**Homemade tracked robot chassis: product brief**

**Who and why**
- A robotics club wants a radio-driven tracked chassis to carry its experiments about the building.
- One will be built, by members who are amateur wood- and metalworkers.

**What it must do**
- Carry a 5 kg instrument box, 250 x 120 mm at its foot, on a flat place.
- Drive at 0.5 to 0.8 m/s and turn on the spot, on anything from lacquered boards to rubber flooring.
- Pass over loose things 60 mm high between its tracks.
- Run for 30 minutes of mixed driving.
- Survive one track hitting a door frame at full speed.

**Size and mass**
- At most 600 mm wide, for 700 mm doorways.
- At most 1,200 mm long, for the store-room shelf.
- At most 25 kg without the box.

**Control and supply**
- 24 V on board, like the club's other machines.
- One stick for each side. No member writes code, so nothing may need programming.
- Drives cut within 0.5 s of losing the radio link.
- A hand stop on the chassis that cuts all drives and bears a 200 N shove.

**Surroundings**
- Dry indoor floors, driven by adults who keep it in sight.

**Making and upkeep**
- Material and bought parts: 700 euros at most. Members' time is free.
- The club can't weld, and no mould or die will be paid for.
- Stock comes from the hardware store: nothing longer than 1 m or wider than 200 mm.
- A failed drive must come out without dismantling the frame.

**Design reasoning**

**1. What turning and collisions ask for**

I take 18 kg for the chassis, so 23 kg or 226 N with the box.
- *Turning on the spot.* With 690 mm of track on the floor and friction of 1, the skid moment is 1 x 226 x 0.69 / 4 = 39 N m. Tracks 430 mm apart must each push 39 / 0.43 = 91 N. At the 106 mm radius over the tread that is 9.6 N m a side.
- *The door frame.* At 0.67 m/s, 18 kg holds 4 J. If rubber, wood and yaw give about 14 mm, the load rises to 570 N on one end wheel. The 14 mm is an assumption.

**2. Six wheels, four motors**

The end wheels stand at +340 and -350 mm from the middle axle. Contact length over gauge is 690 / 430 = 1.6, which still skids round. A longer base would raise the turning moment.

One motor a side is cheaper, but 9.6 N m would use nearly all of a 10 N m peak. I fit four 24 V planetary gearmotors, each 5 N m rated and 10 N m peak. Each side then has 10 N m rated and 20 N m peak. At 60 rpm the band runs at 0.61 m/s, or 0.67 m/s reckoned over its knobs.

The motors lie in line with their wheels. Right-angle gearmotors would allow a narrower frame, but the width limit doesn't demand it. Two motors end to end leave 34 mm between their tabs in a 314 mm frame.

**3. Tracks from bicycle tyres**

A moulded belt needs a mould. A track of bolted links needs dozens of pieces. A 47-559 tyre with its beads cut off is already an endless corded band, and its curve cups over the rims. That choice does most for the price.

The band drives by friction. With 40 N on its slack side, 161 degrees or 2.81 rad of wrap and an assumed friction of 0.375, the front rim grips 40 x (e^(0.375 x 2.81) - 1) = 75 N. It needs half of 91 N. Driving takes pull off one side of the band, so slip has to be tested.

Tyres vary from 1,966 to 1,995 mm inside and stretch by 20 to 37 mm at 40 N. The front motors therefore slide 8 mm back and 28 mm ahead, and the path runs from 1,981 to 2,053 mm. The longest tyre leaves 21 mm for creep. An M5 jack screw pushes on the gearbox's nose. Four bolts, turned from inside the frame, then clamp the plate to two tapped aluminium bars, so no nut has to be held behind the wheel.

**4. A side frame that holds an overhung wheel**

One angle a side would hold each motor plate by a single row of bolts, and the wheel would tilt it. Two 25 x 25 x 3 mm steel angles, 76 mm high over both, give rows 48 mm apart. Their 914 mm is a store length. They are bolted, as the club can't weld.

The wheel's centre is 58 mm outside the motor's mounting face. In the rear plate the bump gives 570 x 58 / 86 = 384 N at each bolt column, 10.5 N m at the screw holes and 144 MPa in 3 mm S235. In 2 mm it would yield. The front plate's bolts are 104 mm apart. Reckoned as hinged there, it sees 318 N x 54.4 mm = 17.3 N m at either end of its slide, or 237 MPa in 3 mm. That is right at yield, and the 690 N of 26 kg all-up would make it 287 MPa. The front plate is therefore 4 mm thick, which brings it down to 287 x (3 / 4)^2 = 161 MPa. How far the clamped bars stiffen it I still have to test.

The gearbox's own bearings, 30 mm apart, carry the wheel. The outer one sees 570 x 81.5 / 30 = 1,550 N against a static rating of 2,550 N, or 2,310 N if 690 N strike the wheel's outer edge. That margin hangs on the assumed 14 mm. As drawn there is no outer bearing, so a motor comes out sideways with its plate once its wheel is off.

**5. Wooden wheels, metal where torque enters**

Each wheel is two 19 mm pine discs, glued and screwed. End wheels are 194 mm across. Middle wheels are 206 mm and their axles sit 6 mm higher, so all six stand level.

- *Hub:* turned 6061, with a key. At 10 N m the key's flank takes 1,430 N on 13 x 2 mm, or 55 MPa. A set screw alone would have to hold that force by friction.
- *Middle wheel:* two bronze bushes run on a steel sleeve clamped on an M10 bolt. A 300 N knock, 50.6 mm from the clamping nut, gives 285 MPa at the thread root of a class 8.8 bolt, which yields at 640.

**6. A beam through the track loops**

A 540 x 89 x 38 mm spruce beam carries the electronics and ties the sides together. Its ends pass between the upper and lower runs. A run from wheel to wheel would leave the band's edge as little as 12 mm above the wood, too little when it slackens. Two 50 mm castors, screwed on upside down, lift the band's inner face to 62 mm above the beam. They cost less than turned idlers with brackets.

**7. Decks, batteries and stopping**

Both decks are 314 mm offcuts of an aluminium sill section. The rear one has 141 mm of flat depth for the box. The box's 50 N at mid-span gives about 15 MPa. The deck's lip holds the box in front only, and a bump throws it with 640 / 23 x 5 = 139 N, so a 25 mm strap with a buckle goes round box and deck.

Two 12 V 6.5 Ah lead-acid blocks in series sit on the front deck. The plus lead has a 25 A fuse near its terminal and runs through the push-to-stop switch. The minus lead has 15 A. Each motor has its own driver channel, limited to 5 A. A hard-wired time-out drops the drivers' enable line 0.1 s after either side's pulses stop, so there is no program.

Rear motor leads are twisted and tied in the lower rails. The front motors' tails hang in loops, which give the take-up its slack.

**Making**
- Rails: sawn, drilled and notched in a jig, painted; clinch nuts pressed into the upper pair.
- Motor, axle, joining and switch plates: laser cut from flat sheet, no bends.
- Decks and beam: stock sections, sawn and drilled.
- Chocks: two wedges, 60 mm long and 38 mm high, sawn from the beam's stock, with rubber from the cut-off tyre walls glued beneath.
- Wheel discs: routed from board.
- Hubs, bushes, sleeves and spacers: turned from bar; hubs also drilled, broached and tapped.
- Tapped bars: sawn flat bar.
- Control board: etched and soldered.
- Bought: motors, tyres, castors, batteries, drivers, transmitter and receiver, switch, fuses, box strap and fasteners.

**Assembly and service**
1. Bolt each pair of rails to its plates and motors, leaving the front plates loose.
2. Join the sides with the decks and the beam.
3. Glue up the middle wheels on their sleeves and clamp their axles.
4. Bolt the hubs to the end wheels with the end screws captive inside. Push the wheels on and tighten those screws through the centre holes, then the set screws.
5. Fit the castors. Slide the front motors back, work the tracks on, tighten the jack screws, then the clamping bolts.
6. Fit electronics, switch and batteries; the battery fuse goes in last.
7. Check motor directions and the radio stop on blocks.

To change a motor, slacken and lift off the track, pull the wheel, cut the plug's tie, unplug the motor, unbolt its plate and draw both out sideways. There is barely room to take it out inward: the shaft needs 33 mm to clear its plate, and the opposite motor leaves 34 mm.

**Check against the brief**
- Width: met, 540 mm over the beam.
- Length: met, about 1,050 mm from rear tread to front leads.
- Mass: met on estimate. I planned for 18 kg; adding up the pieces comes nearer 21 kg. Guards, relays, covers and thicker plates must fit in the 4 kg left. Weigh it.
- Box: met, 5 kg on the rear deck, with 274 x 141 mm flat between the bolt heads for its 250 x 120 mm. A strap must hold it, as the deck has a lip on one side only; it isn't in the model yet.
- Speed: met, 0.61 to 0.67 m/s at the motors' rated speed.
- Turning: to be tested on rubber flooring. On paper it needs 9.6 N m against 10 N m rated a side. At 26 kg all-up it needs 10.8 N m, above the rating but within peak. I must ask the motors' maker how long they bear that.
- Clearance: met, about 70 mm under the cable ties.
- Running time: to be tested. It draws about 4 A straight and up to 10 A turning. That is 2 to 5 Ah in 30 minutes; the discharge curve must show what the 6.5 Ah blocks give at such currents.
- Door frame: to be tested. By the sum in section 4 the rear plate yields from about 930 N, a margin of 1.6, though the edges of its holes yield sooner. With the box aboard the bump nears 640 N, or 690 N at 26 kg all-up, which leaves 1.3. In 3 mm the front plate might yield at 570 N with its wheel at an end of the slide; its 4 mm leave 235 / 161 = 1.46 at 690 N. A hit on the wheel's outer edge, 77 mm out instead of 58, makes that 214 MPa, and 231 MPa in the rear plate, which must therefore become 4 mm thick too. The 14 mm has to be measured before release.
- 24 V, two sticks, no programming: met. The receiver is bought with a transmitter whose two sticks both move fore and aft.
- Radio stop: to be tested. The time-out takes 0.1 s, and the receiver adds its own delay, which may be 0.4 s at most.
- Hand stop: missed on strength as drawn. It cuts all drives, and its 4 mm steel plate sees 101 MPa at 200 N, but the same moment also bends the deck's 3 mm aluminium edge. Over the same width that gives 101 x (4 / 3)^2 = 180 MPa, above its yield of 170, so the edge needs a backing plate. The knob is reached about 40 mm beside the right track, whose guard must shield the hand.
- Drive removal: met, sideways as described above.
- Stock limits: met in size, with 914 mm rails and 194 mm discs. The 206 mm discs are cut from two boards glued edge to edge. Whether the store sells the bar for hubs and bushes and the plates' sheet I still have to ask.
- Cost: not costed, so the 700 euros aren't shown. Every part, guards and relays included, must be priced before release. Tyres, board wheels, store angle, castors and sill offcuts serve it.

Weak spots still to mend: the electronics are open, and a dropped tool can short a battery's bare terminals ahead of the fuse. Both need covers, which the model lacks. Only the tyre's cupped edges guide the tracks; if one comes off in trial turns, they need guides.

Two others could hurt someone, so I don't accept them either:
- Guarding is missed: the tracks' nips lie open. Fixed guards must cover them, from outside and from the gap beside the frame. I still have to work out their stays, as only the beam offers a hold outside the tracks, and how they come off to free a track or a motor. 30 mm a side is free beyond the beam, but their mass adds to the turning load.
- Holding on a ramp is missed: with no brake it can roll on a steep one when switched off. Relays must short the motors when the power is cut, so that it only creeps. I still have to work out contacts that part each motor from its driver before they short it, their rating for a stop from full speed, and their place and leads. When it is parked, the two chocks go under its lower end, one to a track; their hold has to be tested.

**Next**
1. Work out and draw the guards, the relays, the covers, the 4 mm rear motor plates and the backing plate behind the switch; the model that follows has none of them yet, and all hold up its release.
2. Make the chocks and fit the box strap, which the model also lacks. Try the chocks on the building's steepest ramp before the first run, and measure the creep there once the relays are in.

design.py (build123d, millimetres) builds the pieces and their assembly, and ends with product, the parts list, where each made piece names the folder of its shop programs. Its other words: bodies: what moves as one, the first standing still; joins: how the copies of a body hold; joints: a tree, each at 0 in the pose drawn; holds_by: the pair that keeps a setting, or hand, or load; stops: copies that meet at the end of a range; couples: gears, screws, belts and cables; followers: pushed along until they touch; rolls: how it runs on the floor; cables: drawn only; order: each copy with the way it comes from, and how far; show: about six seconds of the product at work; comes_out: pulls right out; along: threaded on before the wire is fixed; pushed: stays until it is moved on; bends: pressed aside as the other moves; in_place: wound, tied or threaded where it sits; carries: the load of its use; yearly: how many are made in a year; spec: the ratings, loads, sizes and flows of such a product; drives: what moves each axis; unit: two parts of one bought reducer or screw. Part 1 of 2:

FILE: design.py
"""Skid-steer chassis of steel angle, wooden wheels and bicycle-tyre tracks. x forward, y to the left, z up."""
from math import acos, atan2, copysign, cos, degrees, pi, radians, sin, tan

from build123d import *


RIGHT, LEFT = -1, 1
SIDES = (RIGHT, LEFT)
ON_BASE = (Align.CENTER, Align.CENTER, Align.MIN)
UNDER_BASE = (Align.CENTER, Align.CENTER, Align.MAX)

# Fasteners, class 8.8: ISO 4017 heads, ISO 4032 and ISO 10511 nuts, ISO 273 clearance holes
ACROSS_FLATS = {4: 7, 5: 8, 6: 10, 10: 16}
HEAD_HEIGHT = {5: 3.5, 6: 4, 10: 6.4}
NUT_HEIGHT = {4: 3.2, 5: 4.7, 6: 5.2, 10: 8.4}
LOCK_NUT_HEIGHT = {4: 5, 5: 6.2, 6: 7, 10: 11.4}
CLEAR = {4: 4.5, 5: 5.5, 6: 6.6, 10: 10.5}
end_washer = (5.3, 20, 2)  # bore, outside, thickness
small_washer = (6.4, 12, 1.6)
hub_washer = (6.4, 18, 1.6)
axle_washer = (10.5, 20, 2)
thrust_washer = (10.5, 30, 2.5)
fender_washer = (10.5, 40, 2)
clinch_shank, clinch_body = (8.7, 0.9), (11, 4)  # M6 self-clinching nut under the upper rails: across, high

# Side frames
rail_length, rail_leg, rail_wall = 914, 25, 3
rail_x = 54  # the rails' middle, ahead of the middle axle
frame_half = 157
frame_bottom, frame_height = 72, 76
frame_top = frame_bottom + frame_height
frame_mid = frame_bottom + frame_height / 2
rail_rear, rail_front = rail_x - rail_length / 2, rail_x + rail_length / 2
bolt_gauge = 14  # holes from the heel of the angle
bolt_row = frame_height / 2 - bolt_gauge
flange_y = frame_half - bolt_gauge
rail_inside = frame_half - rail_wall
plate_t, plate_r = 3, 3
front_plate_t = 4  # its bolts are farther apart than the rear plate's, and in a bump 3 would yield
joining_x, joining_size, joining_pitch = -207, (62, 64), 38
axle_plate_pitch, axle_plate_edge = 60, 8
motor_plate_height = frame_height - 2  # clear of the decks
rear_plate_length = 148
rear_plate_bolts = (-393, -307, -265)  # the middle pair, close to the gearbox

# Take-up: a jack screw pushes each front motor plate forward in its slots, and four bolts from inside the frame then clamp it
front_plate_bolts = (298, 402)  # on both sides of the rails' long notch, which the plate bridges
tension_back, tension_ahead, slot_edge = 8, 28, 8  # the loop's path runs from 1981 to 2053
bar_width, bar_height, bar_t = 12, 64, 10  # tapped bars outside the plate, in place of loose nuts
jack_length, jack_pitch = 60, 0.8  # M5

# Wheels and axes
front_x, rear_x = 340, -350
track_t = 9
end_wheel_d, middle_wheel_d, disc_t, disc_edge_r = 194, 206, 19, 2
end_z, middle_z = track_t + end_wheel_d / 2, track_t + middle_wheel_d / 2
wheel_y = 215
wheel_inside = wheel_y - disc_t
disc_screw = (3.5, 30)
disc_screws = 4  # from each face
disc_clear, disc_sink = 3.8, 8
disc_pilot, disc_pilot_depth = 2.2, 14
end_screw_circle, end_screw_angle = 160, 30
middle_screw_circle, middle_screw_angle = 104, -35  # from the seam
compass_hole = 6  # also the way for the key to the shaft's end screw
spare_circle, spare_angle = 48, 45  # four more holes of that size, between the hub bolts
seam_depth, seam_angle = 0.6, 28  # the middle wheels are cut from two boards, glued edge to edge

# Hub: shaped as a small V-pulley, and bolted through both flanges; no belt runs in it.
# A key carries the torque, an end screw draws it against the shaft's shoulder, and the set screw takes up the bore's play.
hub_d, hub_width, hub_boss_d, hub_boss_length = 66, 16, 28, 12
hub_groove_width, hub_groove_root, hub_groove_angle = 11, 42, 34
hub_bolt_circle, hub_bolts = 52, 4
hub_length = hub_width + hub_boss_length
set_screw_z, set_screw_angle, set_screw_length = hub_width + hub_boss_length / 2, 135, 8
hub_recess_d, hub_recess, end_gap, end_screw_length = 21, 5.5, 0.5, 12  # room for the end screw and its washer
key_size, key_length, key_seat, keyway_depth = 5, 18, 3, 2.3  # DIN 6885 for a 14 mm shaft
lead_in = 0.5

# Bearing of the middle wheels
sleeve_d, sleeve_bore = 18, 10.2
bush_d, bush_length, bush_flange_d, bush_flange_t = 22, 18, 28, 1.5
bush_grip, sleeve_play = 0.1, 0.1  # the knurl raises the grip to 0.5
end_play = 1.5  # room for the boards' tolerance and swelling
sleeve_length = 2 * (disc_t + bush_flange_t) + end_play
axle_length = 160

# Gearmotor: a round can in line with its wheel
# Its two output bearings, 30 apart, carry the overhung wheel alone: 2.7 times the wheel's load, against a static rating of 2550 N.
gearbox_d, gearbox_length, gearbox_flange, gearbox_nose = 45, 72, (52, 12), (34, 10)
gearbox_circle, gearbox_screws, gearbox_thread = 44, 4, 11
gearbox_ratio = 100
gearbox_wall, gearbox_back, ring_gear_d = 28, 5, 36
gearbox_bearing = (17, 30, 7)  # 6903
gearbox_bearing_z = (3, -27)
shaft_d, shaft_thread = 14, 12.5  # with an M5 centre hole to DIN 332
shaft_shoulder = wheel_inside - hub_length - frame_half
shaft_length = wheel_inside - hub_recess - end_gap - frame_half
key_z = (shaft_shoulder + shaft_length) / 2
can_d, can_length, can_wall, can_boss = 42, 60, 1.5, (15, 4)
rotor_shaft_d, rotor_d, stack_length, pinion_d, planet_d, stage_pitch = 5, 30, 29, 9, 13, 12
motor_tab_r, motor_tab_length = 15, 8
motor_end = gearbox_length + can_length
notch_d = gearbox_flange[0] + 2
motor_screw_length = 12

# Decks: two offcuts of a stock sill section with a raised lip and a dropped, footed edge; it is sold by the length, and no die is made for it
deck_width, deck_t, deck_lip, deck_drop, deck_foot, deck_rib = 144, 3, 13, 27, 9, 2.5
deck_groove_at, deck_groove = 39, 0.6
deck_top = frame_top + deck_t
front_edge, rear_edge = rail_front + deck_t, rail_rear - deck_t
front_deck_bolt_x, rear_deck_bolt_x, rear_deck_extra_x = 431, -312, -276
spare_hole_d = 6
spare_holes = [(-286, 69), (-389, 83), (-389, 107)]  # x, and y to either side

# Crossbeam and casters
beam_x, beam_length, beam_width, beam_t, beam_r = 173, 540, 89, 38, 3
beam_top = frame_top + beam_t
beam_bolt_pitch = 54
caster_plate, caster_pitch, caster_t, caster_gap, caster_height = (70, 40), (56, 26), 2, 26, 37
caster_cheek, caster_pin, caster_screw, caster_pilot = 42, 6, (4.2, 19), 2.8
roller_d, roller_width = 50, 22
roller_z = beam_top + caster_height
pilot_depth = 22

# Tracks: sizes run across from the middle, and outward from the face that lies on the wheels.
# It steers only with one on each side
# The tread of a 47-559 tyre is 1966 to 1995 long inside, and 20 to 37 more at its working pull of 40 N, with which it grips both driven rims.
# The caster lifts it over the beam. It is tight enough when 5 N press the long upper run down by 15.
track_flat, track_curl, track_lip, track_lip_t = disc_t + 0.5, 4, 9, 2.5
track_shoulder, track_crown = (21, 3), 4
track_pitches = 56
rear_bow_r, front_bow_r = 3600, 1200  # the upper run keeps some of the tyre's curve
knob_root, knob_draft = 1, 8
shoulder_at, shoulder_tilt, shoulder_height = 21, 28, 6
# A tread: its centre, flank and shoulder knobs, each with its place in the pitch and its outline (along, across)
block_tread = (
    [(0, [(8, 0), (-1, 11), (-8, 11), (-1, 0), (-8, -11), (-1, -11)])],
    [(0.5, [(8, 2.5), (0, 16), (-8, 16), (0, 2.5)])],
    [(0.33, [(5, -3), (2, 6), (-6, 6), (-3, -3)]), (0.83, [(6, -2), (6, 6), (-6, 6), (-6, -2)])],
)
arrow_tread = (
    [(0, [(10, 0), (-8, 7), (-3, 0), (-8, -7)]), (0.5, [(8, 0), (-7, 6), (-3, 0), (-7, -6)])],
    [(0.25, [(12, 7), (3, 17), (-8, 15)])],
    [(0.1, [(7, -3), (4, 6), (-8, 6), (-3, -1)]), (0.6, [(8, -4), (4, 6), (-8, 6), (-3, -1)])],
)

# Batteries and main switch
battery_size, battery_lid, battery_step = (138, 65, 93), 12, (1.5, 5)
battery_x, battery_y = 453, -34  # the middle of the pair
battery_pad = (110, 50, 2)  # hook-and-loop tape under each battery keeps it from sliding out of its ties
battery_base = deck_top + battery_pad[2]
battery_top = battery_base + battery_size[2]
lid_vent_x, lid_vent = -41, (22, 3, 2.5)
terminal_at, terminal_height = (61, 25), 13
terminal_post_d, terminal_collar = 6, 4
tie_width, tie_t, tie_head, tape_width, tape_t = 4.8, 1.2, (8, 5, 7), 18, 0.4
battery_tie_x, battery_tie_foot, battery_tie_top, battery_tie_waist = 448, 56, 26, 3
tie_hole_d = 6
switch_y, switch_z = -132, 167
switch_d, switch_length, switch_neck_d, switch_boot = 29, 24, 20, 38
knob_d, knob_t, knob_stem, switch_stroke = 26, 7, 14, 5  # pushed to stop, pulled to start
battery_fuse_at, battery_fuse_way, battery_fuse_size = (551, -73, 184), (1, 1, -1), (11, 44)  # in the green lead
lead_tape_at, lead_tape_way = (551, -12, 119), (-4, 1, -2)
lead_tie_x, lead_tie_span = 460, 12  # holds the green lead up under the deck, between the batteries' pads
switch_plate_d, switch_plate_t, switch_tab, switch_screw_pitch, switch_screw_drop = 52, 4, (32, 38), 18, 31
connector_at, connector_size, deck_tie_span = (450, 100), (18, 26, 9), 70

# Electrics on the beam
board_at, board_size, board_t, board_holes, board_hole_d = (beam_x, 17), (66, 78), 1.6, (56, 68), 3.2
spacer_d, spacer_bore, board_spacer, receiver_spacer = 7, 3.2, 20, 10
board_top = beam_top + board_spacer + board_t
small_pilot = 2
driver_x, driver_y, driver_size = 190, {RIGHT: -58, LEFT: 84}, (48, 44, 22)
driver_plug_pitch, driver_plug_y, driver_socket_y, socket_height = 14, 18.5, -18, 6
power_plug, power_nose, power_pitch, plug_grip = (10.2, 5.2, 8), (8.6, 3.6, 5), 5, 0.04  # XT30
motor_plug, front_plug_x = (26, 10, 8), 250
receiver_at, receiver_size, receiver_holes = (192, 126), (42, 26), 34
receiver_socket_y, receiver_socket_size = -9, (12, 5, 8)
capacitor_at, capacitor_d, capacitor_length, capacitor_pitch = (150, 104), 16, 40, 7.5
fuse_at, fuse_size, fuse_ears = (146, -104), (20, 30, 13), 38
fuse_blade_y, fuse_boot = 9, (8, 4.5, 8)  # insulated receptacles over its blades
tie_y, tape_y = {"right": -50, "middle": 0, "left": 96}, {RIGHT: -63, LEFT: 80}
rail_tie_x = (22, 235)
relief_tie_x = -247  # takes the pull of the leads before they leave the rail for the rear motor
can_tie_z = -gearbox_length - can_length / 2  # holds a rear motor's plug on its can
lid_tape_at, lid_tape_span, lid_lead_pitch = (500, 12), 34, 4
# keyed plugs of the control board: middle (from the board's middle), number of pins, their pitch, and the turn of their row
plug_pitch, inlet_pitch = 2.5, 7.2  # JST XH and XT60
board_plugs = {
    "supply": ((19, -3), 2, inlet_pitch, 90), "right feed": ((19, -27), 2, power_pitch, 90), "left feed": ((19, 12), 2, power_pitch, 90), "capacitor": ((19, 24), 2, power_pitch, 90),
    "receiver": ((-15, 34), 4, plug_pitch, 0), "left driver": ((1, 34), 3, plug_pitch, 0), "right driver": ((1, -33), 3, plug_pitch, 0),
}
main_lead, motor_lead, thin_lead = 3.6, 2.6, 1.4  # 4, 1.5 and 0.35 mm2


def outward(side, x, y, z):
    """A place on that side of the frame, with its z axis pointing away from the middle."""
    return Location((x, side * y, z), (-90 * side, 0, 0))


def inward(side, x, y, z):
    return outward(side, x, y, z) * Rot(180, 0, 0)


def hanging(x, y, z):
    return Location((x, y, z), (180, 0, 0))


def around(circle, count, angle=0):
    """Points on a pitch circle."""
    return [(circle / 2 * cos(a), circle / 2 * sin(a)) for a in (radians(angle + k * 360 / count) for k in range(count))]


def corners(pitch_x, pitch_y, x=0, y=0):
    return [(x + i * pitch_x / 2, y + j * pitch_y / 2) for i in (-1, 1) for j in (-1, 1)]


# ---------------------------------------------------------------- frame

joining_holes = corners(joining_pitch, 2 * bolt_row)
axle_plate_holes = [(-axle_plate_pitch / 2, bolt_row), (axle_plate_pitch / 2, bolt_row), (0, -bolt_row)]
front_plate_holes = [(x - front_x, z) for x in front_plate_bolts for z in (-bolt_row, bolt_row)]
rear_plate_holes = [(x - rear_x, z) for x in rear_plate_bolts for z in (-bolt_row, bolt_row)]
# x, and height over the middle of the side frame, of each bolt through a rail's upright leg
plate_bolts = {
    "joining": [(joining_x + x, z) for x, z in joining_holes],
    "axle": axle_plate_holes,
    "front": [(front_x + x, z) for x, z in front_plate_holes],
    "rear": [(rear_x + x, z) for x, z in rear_plate_holes],
}
beam_bolts = [(beam_x + i * beam_bolt_pitch / 2, s * flange_y) for s in SIDES for i in (-1, 1)]
deck_bolts = [(front_deck_bolt_x, s * flange_y) for s in SIDES] + [(rear_deck_bolt_x, s * flange_y) for s in SIDES] + [(rear_deck_extra_x, flange_y)]
tension_travel, tension_middle = tension_ahead + tension_back, (tension_ahead - tension_back) / 2


def rail_features(upper, side):
    """Along a rail from its middle: the holes of its upright leg, those of its flat leg, and the notches (with their height over the heel and their travel)."""
    way = side if upper else -side
    upright = [x for bolts in plate_bolts.values() for x, z in bolts if (z > 0) == upper]
    flat = [x for x, y in deck_bolts + beam_bolts if y * side > 0] if upper else []
    notch_z = frame_top - end_z if upper else end_z - frame_bottom
    along = lambda places: sorted(way * (x - rail_x) for x in places)
    return along(upright), along(flat), sorted((way * (x - rail_x), notch_z, travel) for x, travel in ((rear_x, 0), (front_x + tension_middle, tension_travel)))


def rail(upper, side):
    """Angle along x with its heel on the axis: the flat leg toward +y, the upright leg toward +z. The sawn ends are deburred."""
    upright, flat, notches = rail_features(upper, side)
    with BuildPart() as angle:
        with BuildSketch(Plane.YZ):
            Rectangle(rail_leg, rail_wall, align=Align.MIN)
            Rectangle(rail_wall, rail_leg, align=Align.MIN)
        extrude(amount=rail_length / 2, both=True)
        with BuildSketch(Plane.XZ):
            with Locations([(x, bolt_gauge) for x in upright]):
                Circle(CLEAR[5] / 2)
            for x, z, travel in notches:  # room for the gearboxes
                with Locations((x, z)):
                    if travel:
                        SlotCenterToCenter(travel, notch_d)
                    else:
                        Circle(notch_d / 2)
        extrude(amount=-rail_wall, mode=Mode.SUBTRACT)
        if flat:
            with Locations([(x, bolt_gauge) for x in flat]):
                Hole(clinch_shank[0] / 2)
    return angle.part


def make_upper_right_rail():
    return rail(True, RIGHT)


def make_upper_left_rail():
    return rail(True, LEFT)


def make_lower_right_rail():
    return rail(False, RIGHT)


def make_lower_left_rail():
    return rail(False, LEFT)


def make_joining_plate():
    with BuildPart() as plate:
        with BuildSketch():
            RectangleRounded(*joining_size, plate_r)
            with Locations(joining_holes):
                Circle(CLEAR[5] / 2, mode=Mode.SUBTRACT)
        extrude(amount=plate_t)
    return plate.part


def make_axle_plate():
    """Carries the middle axle across the gap between the rails."""
    with BuildPart() as plate:
        with BuildSketch():
            Polygon(*axle_plate_holes[::-1], align=None)
            offset(amount=axle_plate_edge)
            with Locations(axle_plate_holes):
                Circle(CLEAR[5] / 2, mode=Mode.SUBTRACT)
            with Locations((0, middle_z - frame_mid)):
                Circle(CLEAR[10] / 2, mode=Mode.SUBTRACT)
        extrude(amount=plate_t)
    return plate.part


def gearbox_holes():
    """For the gearbox's nose and screws"""
    with BuildSketch() as holes:
        with Locations((0, end_z - frame_mid)):
            Circle(gearbox_nose[0] / 2 + 0.15)
            with Locations(around(gearbox_circle, gearbox_screws, 45)):
                Circle(CLEAR[5] / 2)
    return holes.sketch


def make_front_motor_plate():
    """Spans both rails on the outside, and slides along them in four slots; the wheel's axis is at x = 0."""
    behind, ahead = [x - front_x - tension_middle for x in front_plate_bolts]
    with BuildPart() as plate:
        with BuildSketch():
            with Locations(((ahead + behind) / 2, 0)):
                RectangleRounded(ahead - behind + tension_travel + 2 * slot_edge, motor_plate_height, plate_r)
            with Locations([(x - tension_middle, z) for x, z in front_plate_holes]):
                SlotCenterToCenter(tension_travel, CLEAR[5], mode=Mode.SUBTRACT)
            add(gearbox_holes(), mode=Mode.SUBTRACT)
        extrude(amount=front_plate_t)
    return plate.part


def make_rear_motor_plate():
    """Spans both rails on the outside; the wheel's axis is at x = 0."""
    with BuildPart() as plate:
        with BuildSketch():
            with Locations((rail_rear + rear_plate_length / 2 - rear_x, 0)):
                RectangleRounded(rear_plate_length, motor_plate_height, plate_r)
            with Locations(rear_plate_holes):
                Circle(CLEAR[5] / 2, mode=Mode.SUBTRACT)
            add(gearbox_holes(), mode=Mode.SUBTRACT)
        extrude(amount=plate_t)
    return plate.part


bar_holes = [(0, -bolt_row), (0, bolt_row)]
jack_hole = (end_z - frame_mid, bar_t / 2)


def tapped_bar(jack):
    """Stands across a front motor plate, and is the nut of two of its bolts."""
    with BuildPart() as bar:
        Box(bar_width, bar_height, bar_t, align=ON_BASE)
        with Locations(bar_holes):
            Hole(5 / 2)  # M5
        if jack:
            with Locations(Location((0, *jack_hole), (0, 90, 0))):
                Hole(5 / 2)  # M5
    return bar.part


def make_jack_bar():
    return tapped_bar(jack=True)


def make_nut_bar():
    return tapped_bar(jack=False)


# from the outer face of the dropped edge, and from the underside that lies on the rails
deck_section = [
    (-deck_width, 0), (-deck_t, 0), (-deck_t, deck_t - deck_drop), (deck_foot, deck_t - deck_drop),
    (deck_foot, deck_t - deck_drop + deck_rib), (0, deck_t - deck_drop + deck_rib), (0, deck_t),
    (deck_groove - deck_groove_at, deck_t), (-deck_groove_at, deck_t - deck_groove), (-deck_groove - deck_groove_at, deck_t),
    (deck_rib - deck_width, deck_t), (deck_rib - deck_width, deck_t + deck_lip), (-deck_width, deck_t + deck_lip),
]
battery_tie_y = battery_size[1] + tie_t / 2
tie_holes = corners(2 * battery_tie_foot, 2 * battery_tie_y, battery_tie_x, battery_y) + [(connector_at[0] + s * deck_tie_span / 2, connector_at[1]) for s in (-1, 1)]
tie_holes += [(lead_tie_x, battery_y + s * lead_tie_span / 2) for s in SIDES]
switch_screws = [(switch_y + s * switch_screw_pitch / 2, switch_z - switch_screw_drop) for s in (-1, 1)]
# in the deck's own coordinates: diameter, places
front_deck_holes = [(CLEAR[6], [(x - front_edge, y) for x, y in deck_bolts if x > 0]), (tie_hole_d, [(x - front_edge, y) for x, y in tie_holes])]
rear_deck_holes = [(CLEAR[6], [(rear_edge - x, -y) for x, y in deck_bolts if x < 0]), (spare_hole_d, [(rear_edge - x, s * y) for x, y in spare_holes for s in SIDES])]


def deck(holes, edge_holes=()):
    with BuildPart() as section:
        with BuildSketch(Plane.XZ):
            Polygon(*deck_section, align=None)
        extrude(amount=frame_half, both=True)
        for d, places in holes:
            with Locations(places):
                Hole(d / 2)
        if edge_holes:
            with BuildSketch(Plane.YZ):
                with Locations([(y, z - frame_top) for y, z in edge_holes]):
                    Circle(CLEAR[4] / 2)
            extrude(amount=-deck_t, mode=Mode.SUBTRACT)
    return section.part


def make_front_deck():
    return deck(front_deck_holes, switch_screws)


def make_rear_deck():
    return deck(rear_deck_holes)


caster_screws = [p for s in SIDES for p in corners(*caster_pitch, beam_x, s * wheel_y)]
board_screws = corners(*board_holes, *board_at)
receiver_screws = [(receiver_at[0] + s * receiver_holes / 2, receiver_at[1]) for s in (-1, 1)]
fuse_screws = [(fuse_at[0], fuse_at[1] + s * fuse_ears / 2) for s in (-1, 1)]
beam_pilots = [(caster_pilot, caster_screws), (small_pilot, board_screws + receiver_screws + fuse_screws)]


def make_crossbeam():
    with BuildPart() as beam:
        with BuildSketch(Plane.XZ):
            RectangleRounded(beam_width, beam_t, beam_r, align=(Align.CENTER, Align.MIN))
        extrude(amount=beam_length / 2, both=True)
        with Locations([(x - beam_x, y, beam_t) for x, y in beam_bolts]):
            Hole(CLEAR[6] / 2)
        for d, places in beam_pilots:
            with Locations([(x - beam_x, y, beam_t) for x, y in places]):
                Hole(d / 2, pilot_depth)
    return beam.part


def make_switch_plate():
    with BuildPart() as plate:
        with BuildSketch() as outline:
            Circle(switch_plate_d / 2)
            Rectangle(*switch_tab, align=(Align.CENTER, Align.MAX))
            fillet(outline.vertices().group_by(Axis.Y)[0], plate_r)
            Circle(switch_neck_d / 2 + 0.25, mode=Mode.SUBTRACT)
            with Locations([(y - switch_y, z - switch_z) for y, z in switch_screws]):
                Circle(CLEAR[4] / 2, mode=Mode.SUBTRACT)
        extrude(amount=switch_plate_t)
    return plate.part


# ---------------------------------------------------------------- wheels


def disc(diameter, bore, screw_circle, screw_angle, bolt_holes=(), spare_holes=(), seam=False):
    """One layer of a wheel, glue face at z = 0. Turned over, its pilot holes meet the screw holes of its twin."""
    with BuildPart() as layer:
        Cylinder(diameter / 2, disc_t, align=ON_BASE)
        fillet(layer.edges().filter_by(GeomType.CIRCLE).sort_by(Axis.Z)[-1], disc_edge_r)
        with Locations((0, 0, disc_t)):
            with Locations((0, 0), *spare_holes):
                Hole(bore / 2)
            with Locations(around(screw_circle, disc_screws, screw_angle)):
                CounterSinkHole(disc_clear / 2, disc_sink / 2, counter_sink_angle=90)
            if bolt_holes:
                with Locations(bolt_holes):
                    Hole(CLEAR[6] / 2)
        with Locations(around(screw_circle, disc_screws, -screw_angle)):
            Hole(disc_pilot / 2, disc_pilot_depth)
        if seam:
            with BuildSketch(Plane.YZ):
                with Locations((0, disc_t)):
                    RegularPolygon(seam_depth, 4)
            extrude(amount=diameter, both=True, mode=Mode.SUBTRACT)
    return layer.part


hub_holes = around(hub_bolt_circle, hub_bolts)
wheel_spare_holes = around(spare_circle, hub_bolts, spare_angle)


def make_end_wheel_disc():
    return disc(end_wheel_d, compass_hole, end_screw_circle, end_screw_angle, hub_holes, wheel_spare_holes)


def make_middle_wheel_disc():
    return disc(middle_wheel_d, bush_d, middle_screw_circle, middle_screw_angle, seam=True)


hub_root_width = hub_groove_width - (hub_d - hub_groove_root) * tan(radians(hub_groove_angle / 2))


def make_hub():
    """The face that lies on the wheel is z = 0."""
    mid, rim, root = hub_width / 2, hub_d / 2, hub_groove_root / 2
    with BuildPart() as hub:
        with BuildSketch(Plane.XZ) as section:
            Polygon((shaft_d / 2, hub_recess), (hub_recess_d / 2, hub_recess), (hub_recess_d / 2, 0), (rim, 0), (rim, mid - hub_groove_width / 2), (root, mid - hub_root_width / 2),
                    (root, mid + hub_root_width / 2), (rim, mid + hub_groove_width / 2), (rim, hub_width),
                    (hub_boss_d / 2, hub_width), (hub_boss_d / 2, hub_length), (shaft_d / 2, hub_length), align=None)
            chamfer(section.vertices().group_by(Axis.Y)[-1], lead_in)
        revolve(axis=Axis.Z)
        Box(shaft_d / 2 + keyway_depth, key_size, hub_length, align=(Align.MIN, Align.CENTER, Align.MIN), mode=Mode.SUBTRACT)
        with Locations(hub_holes):
            Hole(CLEAR[6] / 2)
        with Locations(Rot(0, 0, set_screw_angle) * Pos(0, 0, set_screw_z) * Rot(0, 90, 0)):
            Cylinder(6 / 2, hub_boss_d, align=ON_BASE, mode=Mode.SUBTRACT)  # M6
    return hub.part


def make_bush():
    """Flanged bronze bush, its seat knurled to bite into the wood; the flange's underside is z = 0."""
    with BuildPart() as bush:
        Cylinder(bush_flange_d / 2, bush_flange_t, align=ON_BASE)
        Cylinder((bush_d + bush_grip) / 2, bush_length, align=UNDER_BASE)
        chamfer(bush.edges().filter_by(GeomType.CIRCLE).sort_by(Axis.Z)[0], lead_in)
        with Locations((0, 0, bush_flange_t)):
            CounterSinkHole(sleeve_d / 2, sleeve_d / 2 + lead_in, counter_sink_angle=90)
    return bush.part


def tube(outside, bore, length):
    with BuildPart() as ring:
        Cylinder(outside / 2, length, align=ON_BASE)
        Hole(bore / 2)
    return ring.part


def make_axle_sleeve():
    """Clamped on the bolt, so that the bushes run on a smooth face and not on the thread."""
    with BuildPart() as sleeve:
        Cylinder((sleeve_d - sleeve_play) / 2, sleeve_length, align=ON_BASE)
        chamfer(sleeve.edges().filter_by(GeomType.CIRCLE), lead_in)
        Hole(sleeve_bore / 2)
    return sleeve.part


def make_board_spacer():
    return tube(spacer_d, spacer_bore, board_spacer)


def make_receiver_spacer():
    return tube(spacer_d, spacer_bore, receiver_spacer)


def make_control_board():
    with BuildPart() as board:
        with BuildSketch():
            Rectangle(*board_size)
            with Locations(corners(*board_holes)):
                Circle(board_hole_d / 2, mode=Mode.SUBTRACT)
        extrude(amount=board_t)
    return board.part


# ---------------------------------------------------------------- tracks and casters


def bow(first, second, radius):
    """An arc that arches over two wheels (centre, radius), the first behind the second: its two ends."""
    (a, ra), (b, rb) = first, second
    span = b - a
    turn = acos((span.length**2 + (radius - ra) ** 2 - (radius - rb) ** 2) / (2 * span.length * (radius - ra)))
    centre = a + span.normalized().rotate(Axis.Z, -degrees(turn)) * (radius - ra)
    return [centre + (c - centre).normalized() * radius for c in (a, b)]


def track_path():
    """The line on which the band lies, in the plane of the wheels: x forward, y up."""
    rear, front = [(Vector(x, end_z), end_wheel_d / 2) for x in (rear_x, front_x)]
    roller = (Vector(beam_x, roller_z), roller_d / 2)
    (a, b), (c, d) = bow(rear, roller, rear_bow_r), bow(roller, front, front_bow_r)
    with BuildLine() as path:
        Line((rear_x, track_t), (front_x, track_t))
        ThreePointArc((front_x, track_t), (front_x + end_wheel_d / 2, end_z), d)
        RadiusArc(d, c, -front_bow_r)
        RadiusArc(c, b, -roller_d / 2)
        RadiusArc(b, a, -rear_bow_r)
        ThreePointArc(a, (rear_x - end_wheel_d / 2, end_z), (rear_x, track_t))
    return path.wire()


def knob(outline, height):
    with BuildPart() as block:
        with BuildSketch():
            Polygon(*outline, align=None)
        extrude(amount=height, dir=(0, 0, 1), taper=knob_draft)
    return block.part


def track(centre_knobs, flank_knobs, shoulder_knobs):
    """The tread band of a tyre, cupped over the rims."""
    path = track_path()

    def station(part):
        way = path % part
        return Plane(path @ part, x_dir=way, z_dir=way.cross(Vector(0, 0, 1)))

    upright_knob = lambda outline: Pos(0, 0, knob_root) * knob(outline, track_t - knob_root)
    one_side = [(at, upright_knob(outline)) for at, outline in flank_knobs]
    one_side += [(at, Pos(0, shoulder_at, knob_root) * Rot(-shoulder_tilt, 0, 0) * knob(outline, shoulder_height)) for at, outline in shoulder_knobs]
    knobs = [(at, upright_knob(outline)) for at, outline in centre_knobs] + one_side + [(at, one.mirror(Plane.XZ)) for at, one in one_side]
    inside, outside = track_flat + track_curl, track_flat + track_curl + track_lip_t
    with BuildPart() as tread:
        with BuildSketch(Plane(station(0).location * Plane.YZ.location)):
            with BuildLine():
                Line((0, 0), (track_flat, 0))
                TangentArc((track_flat, 0), (inside, -track_curl), tangent=(1, 0))
                Polyline((inside, -track_curl), (inside, -track_lip), (outside, -track_lip), (outside, -track_lip_t))
                TangentArc((outside, -track_lip_t), track_shoulder, tangent=(0, 1))
                Polyline(track_shoulder, (0, track_crown), (0, 0))
            make_face()
            mirror(about=Plane.YZ)
        sweep(path=path)
        add([station((k + at) / track_pitches).location * one for k in range(track_pitches) for at, one in knobs])
    return tread.part


def make_right_track():
    return track(*block_tread)


def make_left_track():
    return track(*arrow_tread)


def make_caster_fork():
    with BuildPart() as fork:
        with BuildSketch():
            RectangleRounded(*caster_plate, 6)
            with Locations(corners(*caster_pitch)):
                Circle(CLEAR[4] / 2, mode=Mode.SUBTRACT)
        extrude(amount=caster_t)
        with BuildSketch(Plane.XZ.offset(caster_gap / 2)) as cheek:
            Trapezoid(caster_cheek, caster_height + caster_pin, 69, align=(Align.CENTER, Align.MIN))
            fillet(cheek.vertices().group_by(Axis.Y)[-1], 5)
        mirror(extrude(amount=caster_t), about=Plane.XZ)
        with Locations(Location((0, 0, caster_height), (90, 0, 0))):  # riveted axle
            Cylinder(caster_pin / 2, caster_gap)
            with Locations([(0, 0, s * (caster_gap / 2 + caster_t)) for s in SIDES]):
                Cylinder(caster_pin / 2 + 1, caster_t * 1.5)
    return fork.part


def make_caster_roller():
    with BuildPart() as roller:
        Cylinder(roller_d / 2, roller_width)
        fillet(roller.edges().filter_by(GeomType.CIRCLE), 3)
        with Locations([(0, 0, s * roller_width / 2) for s in SIDES]):
            Cylinder(roller_d / 2 - 7, 5, mode=Mode.SUBTRACT)
        Cylinder(caster_pin, caster_gap - 1)
        Hole(caster_pin / 2 + 0.1)
    return roller.part


# ---------------------------------------------------------------- gearmotor: mounting face at z = 0, shaft toward +z


def make_gearbox():
    _, seat, width = gearbox_bearing
    with BuildPart() as housing:
        Cylinder(gearbox_d / 2, gearbox_length, align=UNDER_BASE)
        Cylinder(gearbox_flange[0] / 2, gearbox_flange[1], align=UNDER_BASE)
        Cylinder(gearbox_nose[0] / 2, gearbox_nose[1], align=ON_BASE)
        rims = housing.edges().filter_by(GeomType.CIRCLE).sort_by(Axis.Z)
        chamfer([rims[0], rims[-1]], lead_in)
        Hole(pinion_d / 2 + 2)
        with Locations((0, 0, gearbox_nose[1])):
            Hole(seat / 2 - 1.5, gearbox_nose[1] + gearbox_wall)
        with Locations([(0, 0, z) for z in gearbox_bearing_z]):
            Cylinder(seat / 2, width, align=ON_BASE, mode=Mode.SUBTRACT)
        with Locations((0, 0, -gearbox_wall)):
            Cylinder(ring_gear_d / 2, gearbox_length - gearbox_wall - gearbox_back, align=UNDER_BASE, mode=Mode.SUBTRACT)
        with Locations(around(gearbox_circle, gearbox_screws, 45)):
            Cylinder(5 / 2, gearbox_thread, align=UNDER_BASE, mode=Mode.SUBTRACT)  # M5
    return housing.part


def make_gearbox_bearing():
    bore, outside, width = gearbox_bearing
    with BuildPart() as bearing:
        Cylinder(outside / 2, width, align=ON_BASE)
        Hole(bore / 2)
        with BuildSketch(Plane.XY, Plane.XY.offset(width)):  # shields
            Circle(outside / 2 - 1.2)
            Circle(bore / 2 + 1.2, mode=Mode.SUBTRACT)
        extrude(amount=0.3, both=True, mode=Mode.SUBTRACT)
    return bearing.part


key_plane = Plane((shaft_d / 2 - key_seat, 0, key_z), x_dir=(0, 0, 1), z_dir=(1, 0, 0))


def make_key():
    with BuildPart() as key:
        with BuildSketch():
            SlotOverall(key_length, key_size)
        extrude(amount=key_size)
    return key.part


def make_output_shaft():
    """The shaft with its three planet stages, drawn as one and without teeth."""
    carrier_t, top = 4, -gearbox_wall - 2
    with BuildPart() as shaft:
        Cylinder(shaft_d / 2 - 0.01, shaft_length, align=ON_BASE)
        chamfer(shaft.edges().filter_by(GeomType.CIRCLE).sort_by(Axis.Z)[-1], lead_in)
        with BuildSketch(key_plane):
            SlotOverall(key_length, key_size)
        extrude(amount=key_size, mode=Mode.SUBTRACT)
        with Locations((0, 0, shaft_length)):
            Hole(5 / 2, shaft_thread)  # M5
        with Locations((0, 0, shaft_shoulder)):
            Cylinder(gearbox_bearing[0] / 2 - 0.02, shaft_shoulder - top, align=UNDER_BASE)
        with Locations((0, 0, top)):
            Cylinder(gearbox_bearing[0] / 2 + 1, gearbox_bearing_z[1] - top - 0.1, align=ON_BASE)
        for stage in range(3):
            with Locations((0, 0, top - stage * stage_pitch)):
                Cylinder(ring_gear_d / 2 - 2, carrier_t, align=UNDER_BASE)
            with BuildSketch(Plane.XY.offset(top - stage * stage_pitch - carrier_t)):
                with Locations(around(pinion_d + planet_d + 0.4, 3, 60 * stage)):
                    Circle(planet_d / 2)
                if stage < 2:
                    Circle(pinion_d / 2)
            extrude(amount=carrier_t - stage_pitch)
    return shaft.part


def make_motor_can():
    """Can, end shields, two magnets and the tabs of the brushes."""
    with BuildPart() as can:
        with Locations((0, 0, -gearbox_length)):
            Cylinder(can_d / 2, can_length, align=UNDER_BASE)
        fillet(can.edges().filter_by(GeomType.CIRCLE).sort_by(Axis.Z)[0], 2)
        with Locations((0, 0, -motor_end)):
            Cylinder(can_boss[0] / 2, can_boss[1], align=UNDER_BASE)
            with Locations([(0, s * motor_tab_r) for s in (-1, 1)]):
                Box(0.8, 4.8, motor_tab_length, align=UNDER_BASE)
        with Locations((0, 0, -gearbox_length - 3)):
            Cylinder(can_d / 2 - can_wall, can_length - 6, align=UNDER_BASE, mode=Mode.SUBTRACT)
        with BuildSketch(Plane.XY.offset(-gearbox_length - 11)):
            Circle(can_d / 2 - can_wall)
            Circle(rotor_d / 2 + 0.5, mode=Mode.SUBTRACT)
            Rectangle(can_d, 10, mode=Mode.SUBTRACT)
        extrude(amount=-stack_length - 4)
        Hole(rotor_shaft_d / 2 + 0.02)
    return can.part


def make_armature():
    """Pinion, shaft, slotted stack with its winding heads, and commutator."""
    pinion_top = gearbox_back + 7.5 - gearbox_length
    with BuildPart() as rotor:
        with Locations((0, 0, pinion_top)):
            Cylinder(pinion_d / 2, 7, align=UNDER_BASE)
            Cylinder(rotor_shaft_d / 2, motor_end + can_boss[1] + pinion_top, align=UNDER_BASE)
        with BuildSketch(Plane.XY.offset(-gearbox_length - 13)):
            Circle(rotor_d / 2)
            with PolarLocations(rotor_d / 2, 5):
                Rectangle(5, 2.5, mode=Mode.SUBTRACT)
        extrude(amount=-stack_length)
        with Locations((0, 0, -gearbox_length - 8)):
            Cylinder(rotor_d / 2 - 3, stack_length + 10, align=UNDER_BASE)
        with Locations((0, 0, -gearbox_length - 3.2)):
            Cylinder(6, can_length - 6.4, align=UNDER_BASE)
    return rotor.part


def make_motor_tape():
    return tube(can_d + 2 * tape_t, can_d + 0.04, 3 * tape_width)


# ---------------------------------------------------------------- bought electrics


terminal_places = [(terminal_at[0], s * terminal_at[1]) for s in SIDES]


def make_battery_case():
    length, width, height = battery_size
    with BuildPart() as case:
        with BuildSketch():
            RectangleRounded(length, width, 2)
        extrude(amount=height - battery_lid)
        with Locations([(x, y, height - battery_lid) for x, y in terminal_places]):
            Hole(terminal_post_d / 2 + 1.5, terminal_collar)
    return case.part


def make_battery_lid():
    (length, width, _), (step_in, step_up) = battery_size, battery_step
    with BuildPart() as lid:
        with BuildSketch():
            RectangleRounded(length, width, 2)
        extrude(amount=battery_lid - step_up)
        with BuildSketch(Plane.XY.offset(battery_lid - step_up)):
            RectangleRounded(length - 2 * step_in, width - 2 * step_in, 2)
            with Locations(terminal_places):  # terminal wells
                Rectangle(22, 18, mode=Mode.SUBTRACT)
        extrude(amount=step_up)
        with Locations([(s * length / 2, 0, 0) for s in (-1, 1)]):  # finger notches
            Box(10, 18, battery_lid, align=ON_BASE, mode=Mode.SUBTRACT)
        with Locations((lid_vent_x, -width / 2, battery_lid - step_up)):
            Box(*lid_vent, align=(Align.CENTER, Align.MIN, Align.MIN), mode=Mode.SUBTRACT)
        with Locations(terminal_places):
            Hole(terminal_post_d / 2)
    return lid.part


def make_battery_pad():
    """The hook half sticks to the deck and the loop half to the battery; they are drawn as one"""
    with BuildPart() as pad:
        Box(*battery_pad, align=ON_BASE)
    return pad.part


def make_battery_fuse():
    """In-line holder with a screw cap; the lead from the battery enters at z = 0."""
    d, length = battery_fuse_size
    with BuildPart() as holder:
        Cylinder(d / 2 - 1, length, align=ON_BASE)
        chamfer(holder.edges().filter_by(GeomType.CIRCLE), 2)
        with Locations((0, 0, length / 2)):
            Cylinder(d / 2, length / 4, align=ON_BASE)
    return holder.part


def make_lead_tape():
    return tube(main_lead + 4 * tape_t, main_lead, tape_width)


def make_battery_terminal():
    """A lug with its screw, on a post that is cast into the lid; the floor of the well is z = 0."""
    through_lid = battery_lid - battery_step[1]
    with BuildPart() as post:
        Box(10, 9, terminal_height - 4, align=ON_BASE)
        with BuildSketch(Plane.XY.offset(terminal_height - 4)):
            RegularPolygon(4, 6)
        extrude(amount=4)
        Cylinder(terminal_post_d / 2, through_lid, align=UNDER_BASE)
        with Locations((0, 0, -through_lid)):
            Cylinder(terminal_post_d / 2 + 1.5, terminal_collar, align=UNDER_BASE)
    return post.part


def make_main_switch():
    """The shoulder that bears on the plate is z = 0; the leads leave by the boot, toward +z."""
    with BuildPart() as switch:
        Cylinder(switch_d / 2, switch_length, align=UNDER_BASE)
        Cylinder(switch_neck_d / 2, 9, align=ON_BASE)
        Cylinder(switch_neck_d / 2 - 1, switch_boot, align=ON_BASE)
        rims = switch.edges().filter_by(GeomType.CIRCLE).sort_by(Axis.Z)
        fillet([rims[0], rims[-1]], 3)
        with Locations((0, 0, -switch_length)):
            Cylinder(knob_stem / 2 + 0.05, 2 * switch_stroke, align=ON_BASE, mode=Mode.SUBTRACT)
    return switch.part


def make_switch_knob():
    """Mushroom head, pulled out; the switch's rear face is z = 0."""
    with BuildPart() as knob:
        with Locations((0, 0, -switch_stroke - 1)):
            Cylinder(knob_d / 2, knob_t, align=UNDER_BASE)
            fillet(knob.edges().filter_by(GeomType.CIRCLE).sort_by(Axis.Z)[0], 4)
            Cylinder(knob_stem / 2, 2 * switch_stroke + 1, align=ON_BASE)
    return knob.part


def make_switch_nut():
    with BuildPart() as ring:
        with BuildSketch():
            RegularPolygon(13, 6, major_radius=False)
            Circle(switch_neck_d / 2, mode=Mode.SUBTRACT)
        extrude(amount=4)
    return ring.part


def mated_plug(size):
    with BuildPart() as plug:
        Box(*size, align=ON_BASE)
        chamfer(plug.edges().filter_by(Axis.Y).group_by(Axis.Z)[-1].sort_by(Axis.X)[0], 2)  # key
    return plug.part


def make_switch_connector():
    return mated_plug(connector_size)


def make_motor_plug():
    return mated_plug(motor_plug)


def keyed(length, width):
    """The outline of a two-pole plug, which goes in one way only."""
    with BuildSketch() as outline:
        Rectangle(length, width)
        chamfer(outline.vertices().group_by(Axis.X)[0], width / 4)
    return outline.sketch


FRONT_MOTOR, FEED, REAR_MOTOR = 1, 0, -1  # a driver's sockets, from the front


def make_motor_driver():
    """Potted module: keyed sockets for the supply (with pins) and two motors (with sleeves) at its outer end, and for the signals at its inner end."""
    top, sockets = driver_size[2], [(k * driver_plug_pitch, driver_plug_y) for k in (FRONT_MOTOR, FEED, REAR_MOTOR)]
    with BuildPart() as module:
        Box(*driver_size, align=ON_BASE)
        fillet(module.edges().filter_by(Axis.Y).group_by(Axis.Z)[-1], 3)
        with BuildSketch(Plane.XY.offset(top)):
            with Locations(sockets):
                add(keyed(*power_plug[:2]))
        extrude(amount=socket_height)
        with BuildSketch(Plane.XY.offset(top + socket_height)):
            with Locations(sockets):
                add(keyed(*power_nose[:2]))
        extrude(amount=-power_nose[2], mode=Mode.SUBTRACT)
        with Locations((0, driver_socket_y, top)):
            Box(10, 5, socket_height, align=ON_BASE)
    return module.part


def make_driver_plug():
    with BuildPart() as plug:
        extrude(keyed(*power_plug[:2]), amount=power_plug[2])
        extrude(keyed(power_nose[0] + plug_grip, power_nose[1] + plug_grip), amount=-power_nose[2])
    return plug.part


def make_receiver():
    with BuildPart() as receiver:
        with BuildSketch():
            Rectangle(*receiver_size)
            with Locations([(s * receiver_holes / 2, 0) for s in (-1, 1)]):
                Circle(board_hole_d / 2, mode=Mode.SUBTRACT)
        extrude(amount=board_t)
        with Locations((0, 4, board_t)):
            Box(20, 14, 3, align=ON_BASE)  # radio
        with Locations((0, receiver_socket_y, board_t)):
            Box(*receiver_socket_size, align=ON_BASE)
    return receiver.part


def make_capacitor():
    with BuildPart() as can:
        Cylinder(capacitor_d / 2, capacitor_length)
        fillet(can.edges().filter_by(GeomType.CIRCLE), 1)
        with Locations([(s * capacitor_pitch / 2, 0, capacitor_length / 2) for s in (-1, 1)]):
            Cylinder(motor_lead / 2 + 0.4, 4, align=ON_BASE)  # legs, soldered to their leads and sleeved
    return can.part


def make_fuse_holder():
    with BuildPart() as holder:
        Box(*fuse_size, align=ON_BASE)
        fillet(holder.edges().group_by(Axis.Z)[-1], 1.5)
        with BuildSketch():
            SlotCenterToCenter(fuse_ears, 9, rotation=90)
            with Locations([(0, s * fuse_ears / 2) for s in (-1, 1)]):
                Circle(board_hole_d / 2, mode=Mode.SUBTRACT)
        extrude(amount=2)
        with Locations([(0, s * fuse_blade_y, fuse_size[2]) for s in (-1, 1)]):
            Box(*fuse_boot, align=ON_BASE)
    return holder.part


# ---------------------------------------------------------------- cable ties and tape


def band(outline, width, t, head=None, head_size=tie_head):
    """A tie or a turn of tape, drawn tight round an outline in the x-y plane."""
    with BuildPart() as loop:
        with BuildSketch():
            Polygon(*outline, align=None)
            offset(amount=t)
            Polygon(*outline, align=None, mode=Mode.SUBTRACT)
        extrude(amount=width / 2, both=True)
        if head:
            with Locations(head):
                Box(*head_size, align=(Align.CENTER, Align.MIN, Align.CENTER))
    return loop.part


def round_beam(*over):
    """The outline round the beam and what lies on it, from the beam's middle at its top."""
    half, cut = beam_width / 2, beam_r / 2
    return [(-half, -cut), (-half, cut - beam_t), (cut - half, -beam_t), (half - cut, -beam_t), (half, cut - beam_t), (half, -cut), *over]


driver_outline = [(driver_x - beam_x + driver_size[0] / 2, driver_size[2] - 1.5), (driver_x - beam_x + driver_size[0] / 2 - 1.5, driver_size[2]),
                  (driver_x - beam_x - driver_size[0] / 2 + 1.5, driver_size[2])]
capacitor_outline = [(capacitor_at[0] - beam_x + capacitor_d / 2 / cos(radians(15)) * cos(a), capacitor_d / 2 + capacitor_d / 2 / cos(radians(15)) * sin(a)) for a in (radians(105), radians(135))]
beam_tie_head = Location((beam_width / 2, -8), (0, 0, -90))


def make_right_driver_tie():
    return band(round_beam(*driver_outline), tie_width, tie_t, beam_tie_head)


def make_left_driver_tie():
    return band(round_beam(*driver_outline, *capacitor_outline), tie_width, tie_t, beam_tie_head)

def make_board_tie():
    return band(round_beam(*[(s * board_size[0] / 2, board_top - beam_top) for s in (1, -1)]), tie_width, tie_t, beam_tie_head)


def make_right_driver_tape():
    return band(round_beam(*driver_outline), tape_width, tape_t)


def make_left_driver_tape():
    return band(round_beam(*driver_outline, *capacitor_outline), tape_width, tape_t)


def make_rail_tie():
    outline = [(0, 0), (rail_leg, 0), (rail_leg, rail_wall), (rail_wall, rail_leg), (0, rail_leg)]
    return band(outline, tie_width, tie_t, Location((rail_leg - 4, rail_wall + 4), (0, 0, -45)))


def make_plug_tie():
    """Round the upper rail and the front motor's plug that lies on it."""
    _, width, height = motor_plug
    outline = [(0, 0), (bolt_gauge - width / 2, -height), (bolt_gauge + width / 2, -height), (rail_leg, 0), (rail_leg, rail_wall), (rail_wall, rail_leg), (0, rail_leg)]
    return band(outline, tie_width, tie_t, Location((rail_leg - 4, rail_wall + 4), (0, 0, -45)))


def make_can_tie():
    """Round a rear motor's can and the plug that lies on it."""
    r, corner = can_d / 2, Vector(can_d / 2 + motor_plug[2], motor_plug[1] / 2)
    tangent = (corner.normalized() * r).rotate(Axis.Z, degrees(acos(r / corner.length)))
    with BuildSketch() as held:
        with BuildLine():
            Polyline((corner.X, 0), corner, tangent)
            RadiusArc(tangent, (-r, 0), -r)
            mirror(about=Plane.XZ)
        make_face()
    with BuildPart() as loop:
        with BuildSketch():
            offset(held.sketch, amount=tie_t)
            add(held.sketch, mode=Mode.SUBTRACT)
        extrude(amount=tie_width / 2, both=True)
        with Locations((corner.X, 0)):
            Box(tie_head[1], tie_head[0], tie_head[2], align=(Align.MIN, Align.CENTER, Align.CENTER))
    return loop.part


def make_deck_tie():
    half, (length, _, height) = (deck_tie_span - tie_t) / 2, connector_size
    outline = [(-half, -deck_t), (half, -deck_t), (half, 1), (length / 2, height), (-length / 2, height), (-half, 1)]
    return band(outline, tie_width, tie_t, Pos(0, height))


def make_lead_tie():
    """Through the deck and round the green lead under it; y = 0 is the deck's underside."""
    half, r = (lead_tie_span - tie_t) / 2, main_lead / 2
    outline = [(-half, deck_t), (-half, 0), (-r, -main_lead), (r, -main_lead), (half, 0), (half, deck_t)]
    return band(outline, tie_width, tie_t, Location((0, -main_lead), (0, 0, 180)))


def make_cinch_tie():
    half = battery_tie_waist + tie_width / 2 + 0.5
    return band([(-half, 0), (half, 0), (half, tie_t), (-half, tie_t)], 2.5, 1, Pos(0, tie_t), (4, 3, 4))


def make_lid_tape():
    """Holds the two leads of the switch down on the battery's lid."""
    ridge, foot, end = (lid_lead_pitch + main_lead) / 2, lid_lead_pitch + main_lead, lid_tape_span / 2
    under = [(-end, 0), (-foot, 0), (-ridge, main_lead), (ridge, main_lead), (foot, 0), (end, 0)]
    with BuildPart() as strip:
        with BuildSketch(Plane.YZ):
            Polygon(*under, *[(y, z + tape_t) for y, z in under[::-1]], align=None)
        extrude(amount=tape_width / 2, both=True)
    return strip.part


def make_battery_tie():
    """Two ties joined: up both sides of the pair of batteries, drawn in at the top, and closed under the deck; z = 0 is the deck's top."""
    half, height, w = battery_size[1], battery_top - deck_top, tie_width / 2
    with BuildPart() as tie:
        with BuildSketch(Plane.XZ.offset(half)):
            line = [(battery_tie_foot, -deck_t - tie_t), (battery_tie_foot, 0), (battery_tie_top, height), (battery_tie_top, height + tie_t)]
            Polygon(*[(x + w, z) for x, z in line], *[(x - w, z) for x, z in line[::-1]], align=None)
        mirror(extrude(amount=tie_t), about=Plane.XZ)
        with BuildSketch(Plane.XY.offset(height)):
            line = [(battery_tie_top, -half), (battery_tie_waist, 0), (battery_tie_top, half)]
            Polygon(*[(x + w, y) for x, y in line], *[(x - w, y) for x, y in line[::-1]], align=None)
        extrude(amount=tie_t)
        with Locations((battery_tie_foot, 0, -deck_t)):
            Box(tie_width, 2 * half, tie_t, align=UNDER_BASE)
        lean = atan2(battery_tie_foot - battery_tie_top, height)
        with Locations([(battery_tie_top + battery_lid * tan(lean), s * (half + tie_head[1] / 2), height - battery_lid) for s in SIDES]):
            Box(*tie_head, rotation=(0, -degrees(lean), 0))
    return tie.part


# ---------------------------------------------------------------- fasteners


def hexagon(d, height):
    """A hexagon with its corners turned off."""
    with BuildPart() as blank:
        with BuildSketch():
            RegularPolygon(ACROSS_FLATS[d] / 2, 6, major_radius=False)
        extrude(amount=height)
        with BuildSketch(Plane.XZ) as section:
            Rectangle(ACROSS_FLATS[d] * 0.6, height, align=Align.MIN)
            chamfer(section.vertices().group_by(Axis.X)[-1], ACROSS_FLATS[d] * 0.09)
        revolve(axis=Axis.Z, mode=Mode.INTERSECT)
    return blank.part


def make_hex_bolt(d, length):
    with BuildPart() as bolt:
        Cylinder(d / 2, length, align=UNDER_BASE)
        chamfer(bolt.edges().filter_by(GeomType.CIRCLE).sort_by(Axis.Z)[0], 0.6)
        add(hexagon(d, HEAD_HEIGHT[d]))
    return bolt.part


def make_nut(d, locking=False):
    with BuildPart() as nut:
        add(hexagon(d, NUT_HEIGHT[d]))
        if locking:
            Cylinder(ACROSS_FLATS[d] * 0.45, LOCK_NUT_HEIGHT[d], align=ON_BASE)
        Hole(d / 2)
    return nut.part


def make_clinch_nut():
    with BuildPart() as nut:
        Cylinder(clinch_body[0] / 2, clinch_body[1], align=ON_BASE)
        Cylinder(clinch_shank[0] / 2, clinch_shank[1], align=UNDER_BASE)
        Hole(6 / 2)
    return nut.part


def make_washer(bore, outside, t):
    return tube(outside, bore, t)


def make_button_screw(d, length):
    with BuildPart() as screw:
        with BuildSketch(Plane.XZ):
            with BuildLine():
                Polyline((0.4 * d, 0.55 * d), (0, 0.55 * d), (0, -length), (d / 2, -length), (d / 2, 0), (0.95 * d, 0), (0.95 * d, 0.08 * d))
                RadiusArc((0.95 * d, 0.08 * d), (0.4 * d, 0.55 * d), -d)
            make_face()
        revolve(axis=Axis.Z)
        with BuildSketch(Plane.XY.offset(0.55 * d)):
            RegularPolygon(0.3 * d, 6, major_radius=False)
        extrude(amount=-0.35 * d, mode=Mode.SUBTRACT)
    return screw.part


def make_set_screw(d, length):
    with BuildPart() as screw:
        Cylinder(d / 2, length, align=UNDER_BASE)
        chamfer(screw.edges().filter_by(GeomType.CIRCLE).sort_by(Axis.Z)[0], 0.6)
        with BuildSketch():
            RegularPolygon(d / 4, 6, major_radius=False)
        extrude(amount=-d / 2, mode=Mode.SUBTRACT)
    return screw.part


def cross_screw(profile, d, top):
    with BuildPart() as screw:
        with BuildSketch(Plane.XZ):
            Polygon(*profile, align=None)
        revolve(axis=Axis.Z)
        with Locations((0, 0, top)):
            for turn in (0, 90):
                Box(d, d / 4, d * 0.7, rotation=(0, 0, turn), mode=Mode.SUBTRACT)
    return screw.part


def make_wood_screw(d, length):
    return cross_screw([(0, 0), (0, -length), (0.15, -length), (d / 2, 1.2 * d - length), (d / 2, -d / 2), (d, 0)], d, 0)


def make_pan_screw(d, length):
    profile = [(0, 0.83 * d), (0, -length), (0.1 * d, -length), (d / 2, 0.8 * d - length), (d / 2, 0), (0.95 * d, 0), (0.95 * d, 0.48 * d), (0.63 * d, 0.83 * d)]
    return cross_screw(profile, d, 0.83 * d)


# ---------------------------------------------------------------- places

END_WHEELS = [(s, x) for x in (front_x, rear_x) for s in SIDES]  # right front, left front, right rear, left rear
end_wheels = [outward(s, x, wheel_y, end_z) for s, x in END_WHEELS]
middle_wheels = [outward(s, 0, wheel_y, middle_z) * Rot(0, 0, seam_angle) for s in SIDES]
motors = [outward(s, x, frame_half, end_z) for s, x in END_WHEELS]
faces = (Rot(0, 0, 0), Rot(180, 0, 0))  # the outer and the inner layer of a wheel
hubs = [wheel * faces[1] * Pos(0, 0, disc_t) for wheel in end_wheels]
screw_sunk = disc_sink / 2 - disc_screw[0]
batteries = [Location((battery_x, battery_y + s * battery_size[1] / 2, battery_base), (0, 0, 90 + 90 * s)) for s in SIDES]
terminals = [battery * Pos(x, y, battery_size[2] - battery_step[1]) for battery in batteries for x, y in terminal_places]
drivers = {s: Location((driver_x, driver_y[s], beam_top), (0, 0, 90 - 90 * s)) for s in SIDES}
switch = Plane((front_edge, switch_y, switch_z), x_dir=(0, 1, 0), z_dir=(1, 0, 0)).location
sleeve_in, sleeve_out = wheel_y - sleeve_length / 2, wheel_y + sleeve_length / 2
jam_y = sleeve_in - thrust_washer[2]
axle_plate_y = rail_inside - plate_t
bar_y = frame_half + front_plate_t + bar_t / 2
jack_x = front_x - gearbox_nose[0] / 2 - jack_length
jack_out = jack_x + jack_length - front_plate_bolts[0] + bar_width / 2 + 2 * jack_pitch  # backed off so far, it is out of its bar
# side, plate, x, z, and the y of the head's seat
side_bolts = [(s, kind, x, frame_mid + z, rail_inside if kind in ("front", "rear") else axle_plate_y) for s in SIDES for kind, bolts in plate_bolts.items() for x, z in bolts]
side_nuts = [bolt for bolt in side_bolts if bolt[1] != "front"]
driver_plugs = {(s, k): drivers[s] * Pos(s * k * driver_plug_pitch, driver_plug_y, driver_size[2] + socket_height) for s in SIDES for k in (FRONT_MOTOR, FEED, REAR_MOTOR)}
motor_plugs = [Pos(front_plug_x, s * flange_y, frame_top) for s in SIDES] + [motor * Plane((can_d / 2, 0, can_tie_z), x_dir=(0, 0, 1), z_dir=(1, 0, 0)).location for motor in motors[2:]]
battery_fuse = Plane(battery_fuse_at, z_dir=battery_fuse_way).location
lead_tapes = [battery_fuse * Pos(0, 0, -tape_width - 1), Plane(lead_tape_at, z_dir=lead_tape_way).location * Pos(0, 0, -tape_width / 2)]


def upright(x, y, z):
    """A flat piece that stands along the frame, its thickness toward -y."""
    return Location((x, y, z), (90, 0, 0))


def round_rail(side, x, upper=False):
    """Across a rail, at its heel."""
    return Plane((x, side * frame_half, frame_top if upper else frame_bottom), x_dir=(0, -side, 0), z_dir=(side if upper else -side, 0, 0)).location


def side_plate(side, x, inner_y, t=plate_t):
    return upright(x, side * (inner_y + t / 2) + t / 2, frame_mid)


if __name__ == "__main__":
    joining_plate, axle_plate = make_joining_plate(), make_axle_plate()
    front_motor_plate, rear_motor_plate = make_front_motor_plate(), make_rear_motor_plate()
    end_disc, middle_disc, hub, bush, sleeve = make_end_wheel_disc(), make_middle_wheel_disc(), make_hub(), make_bush(), make_axle_sleeve()
    gearbox, bearing, shaft, can, armature = make_gearbox(), make_gearbox_bearing(), make_output_shaft(), make_motor_can(), make_armature()
    jack_bar, nut_bar, key, clinch_nut = make_jack_bar(), make_nut_bar(), make_key(), make_clinch_nut()
    pad, lead_tape, driver_plug, motor_connector, plug_tie, can_tie = make_battery_pad(), make_lead_tape(), make_driver_plug(), make_motor_plug(), make_plug_tie(), make_can_tie()
    fork, roller, driver, rail_tie, battery_tie = make_caster_fork(), make_caster_roller(), make_motor_driver(), make_rail_tie(), make_battery_tie()
    case, lid, terminal = make_battery_case(), make_battery_lid(), make_battery_terminal()
    long_spacer, short_spacer = make_board_spacer(), make_receiver_spacer()
    frame_bolt, deck_bolt, beam_bolt, axle_bolt = make_hex_bolt(5, 16), make_hex_bolt(6, 12), make_hex_bolt(6, 50), make_hex_bolt(10, axle_length)
    front_hub_bolt, rear_hub_bolt, jack_screw, end_screw = make_hex_bolt(6, 70), make_hex_bolt(6, 80), make_hex_bolt(5, jack_length), make_button_screw(5, end_screw_length)
    frame_nut, m6_nut, plate_nut, axle_nut, axle_lock_nut = make_nut(5, True), make_nut(6, True), make_nut(4, True), make_nut(10), make_nut(10, True)
    shaft_washer, m6_washer, wide_washer, m10_washer, thrust, fender = [make_washer(*w) for w in (end_washer, small_washer, hub_washer, axle_washer, thrust_washer, fender_washer)]
    motor_screw, plate_screw, set_screw = make_button_screw(5, motor_screw_length), make_button_screw(4, 16), make_set_screw(6, set_screw_length)
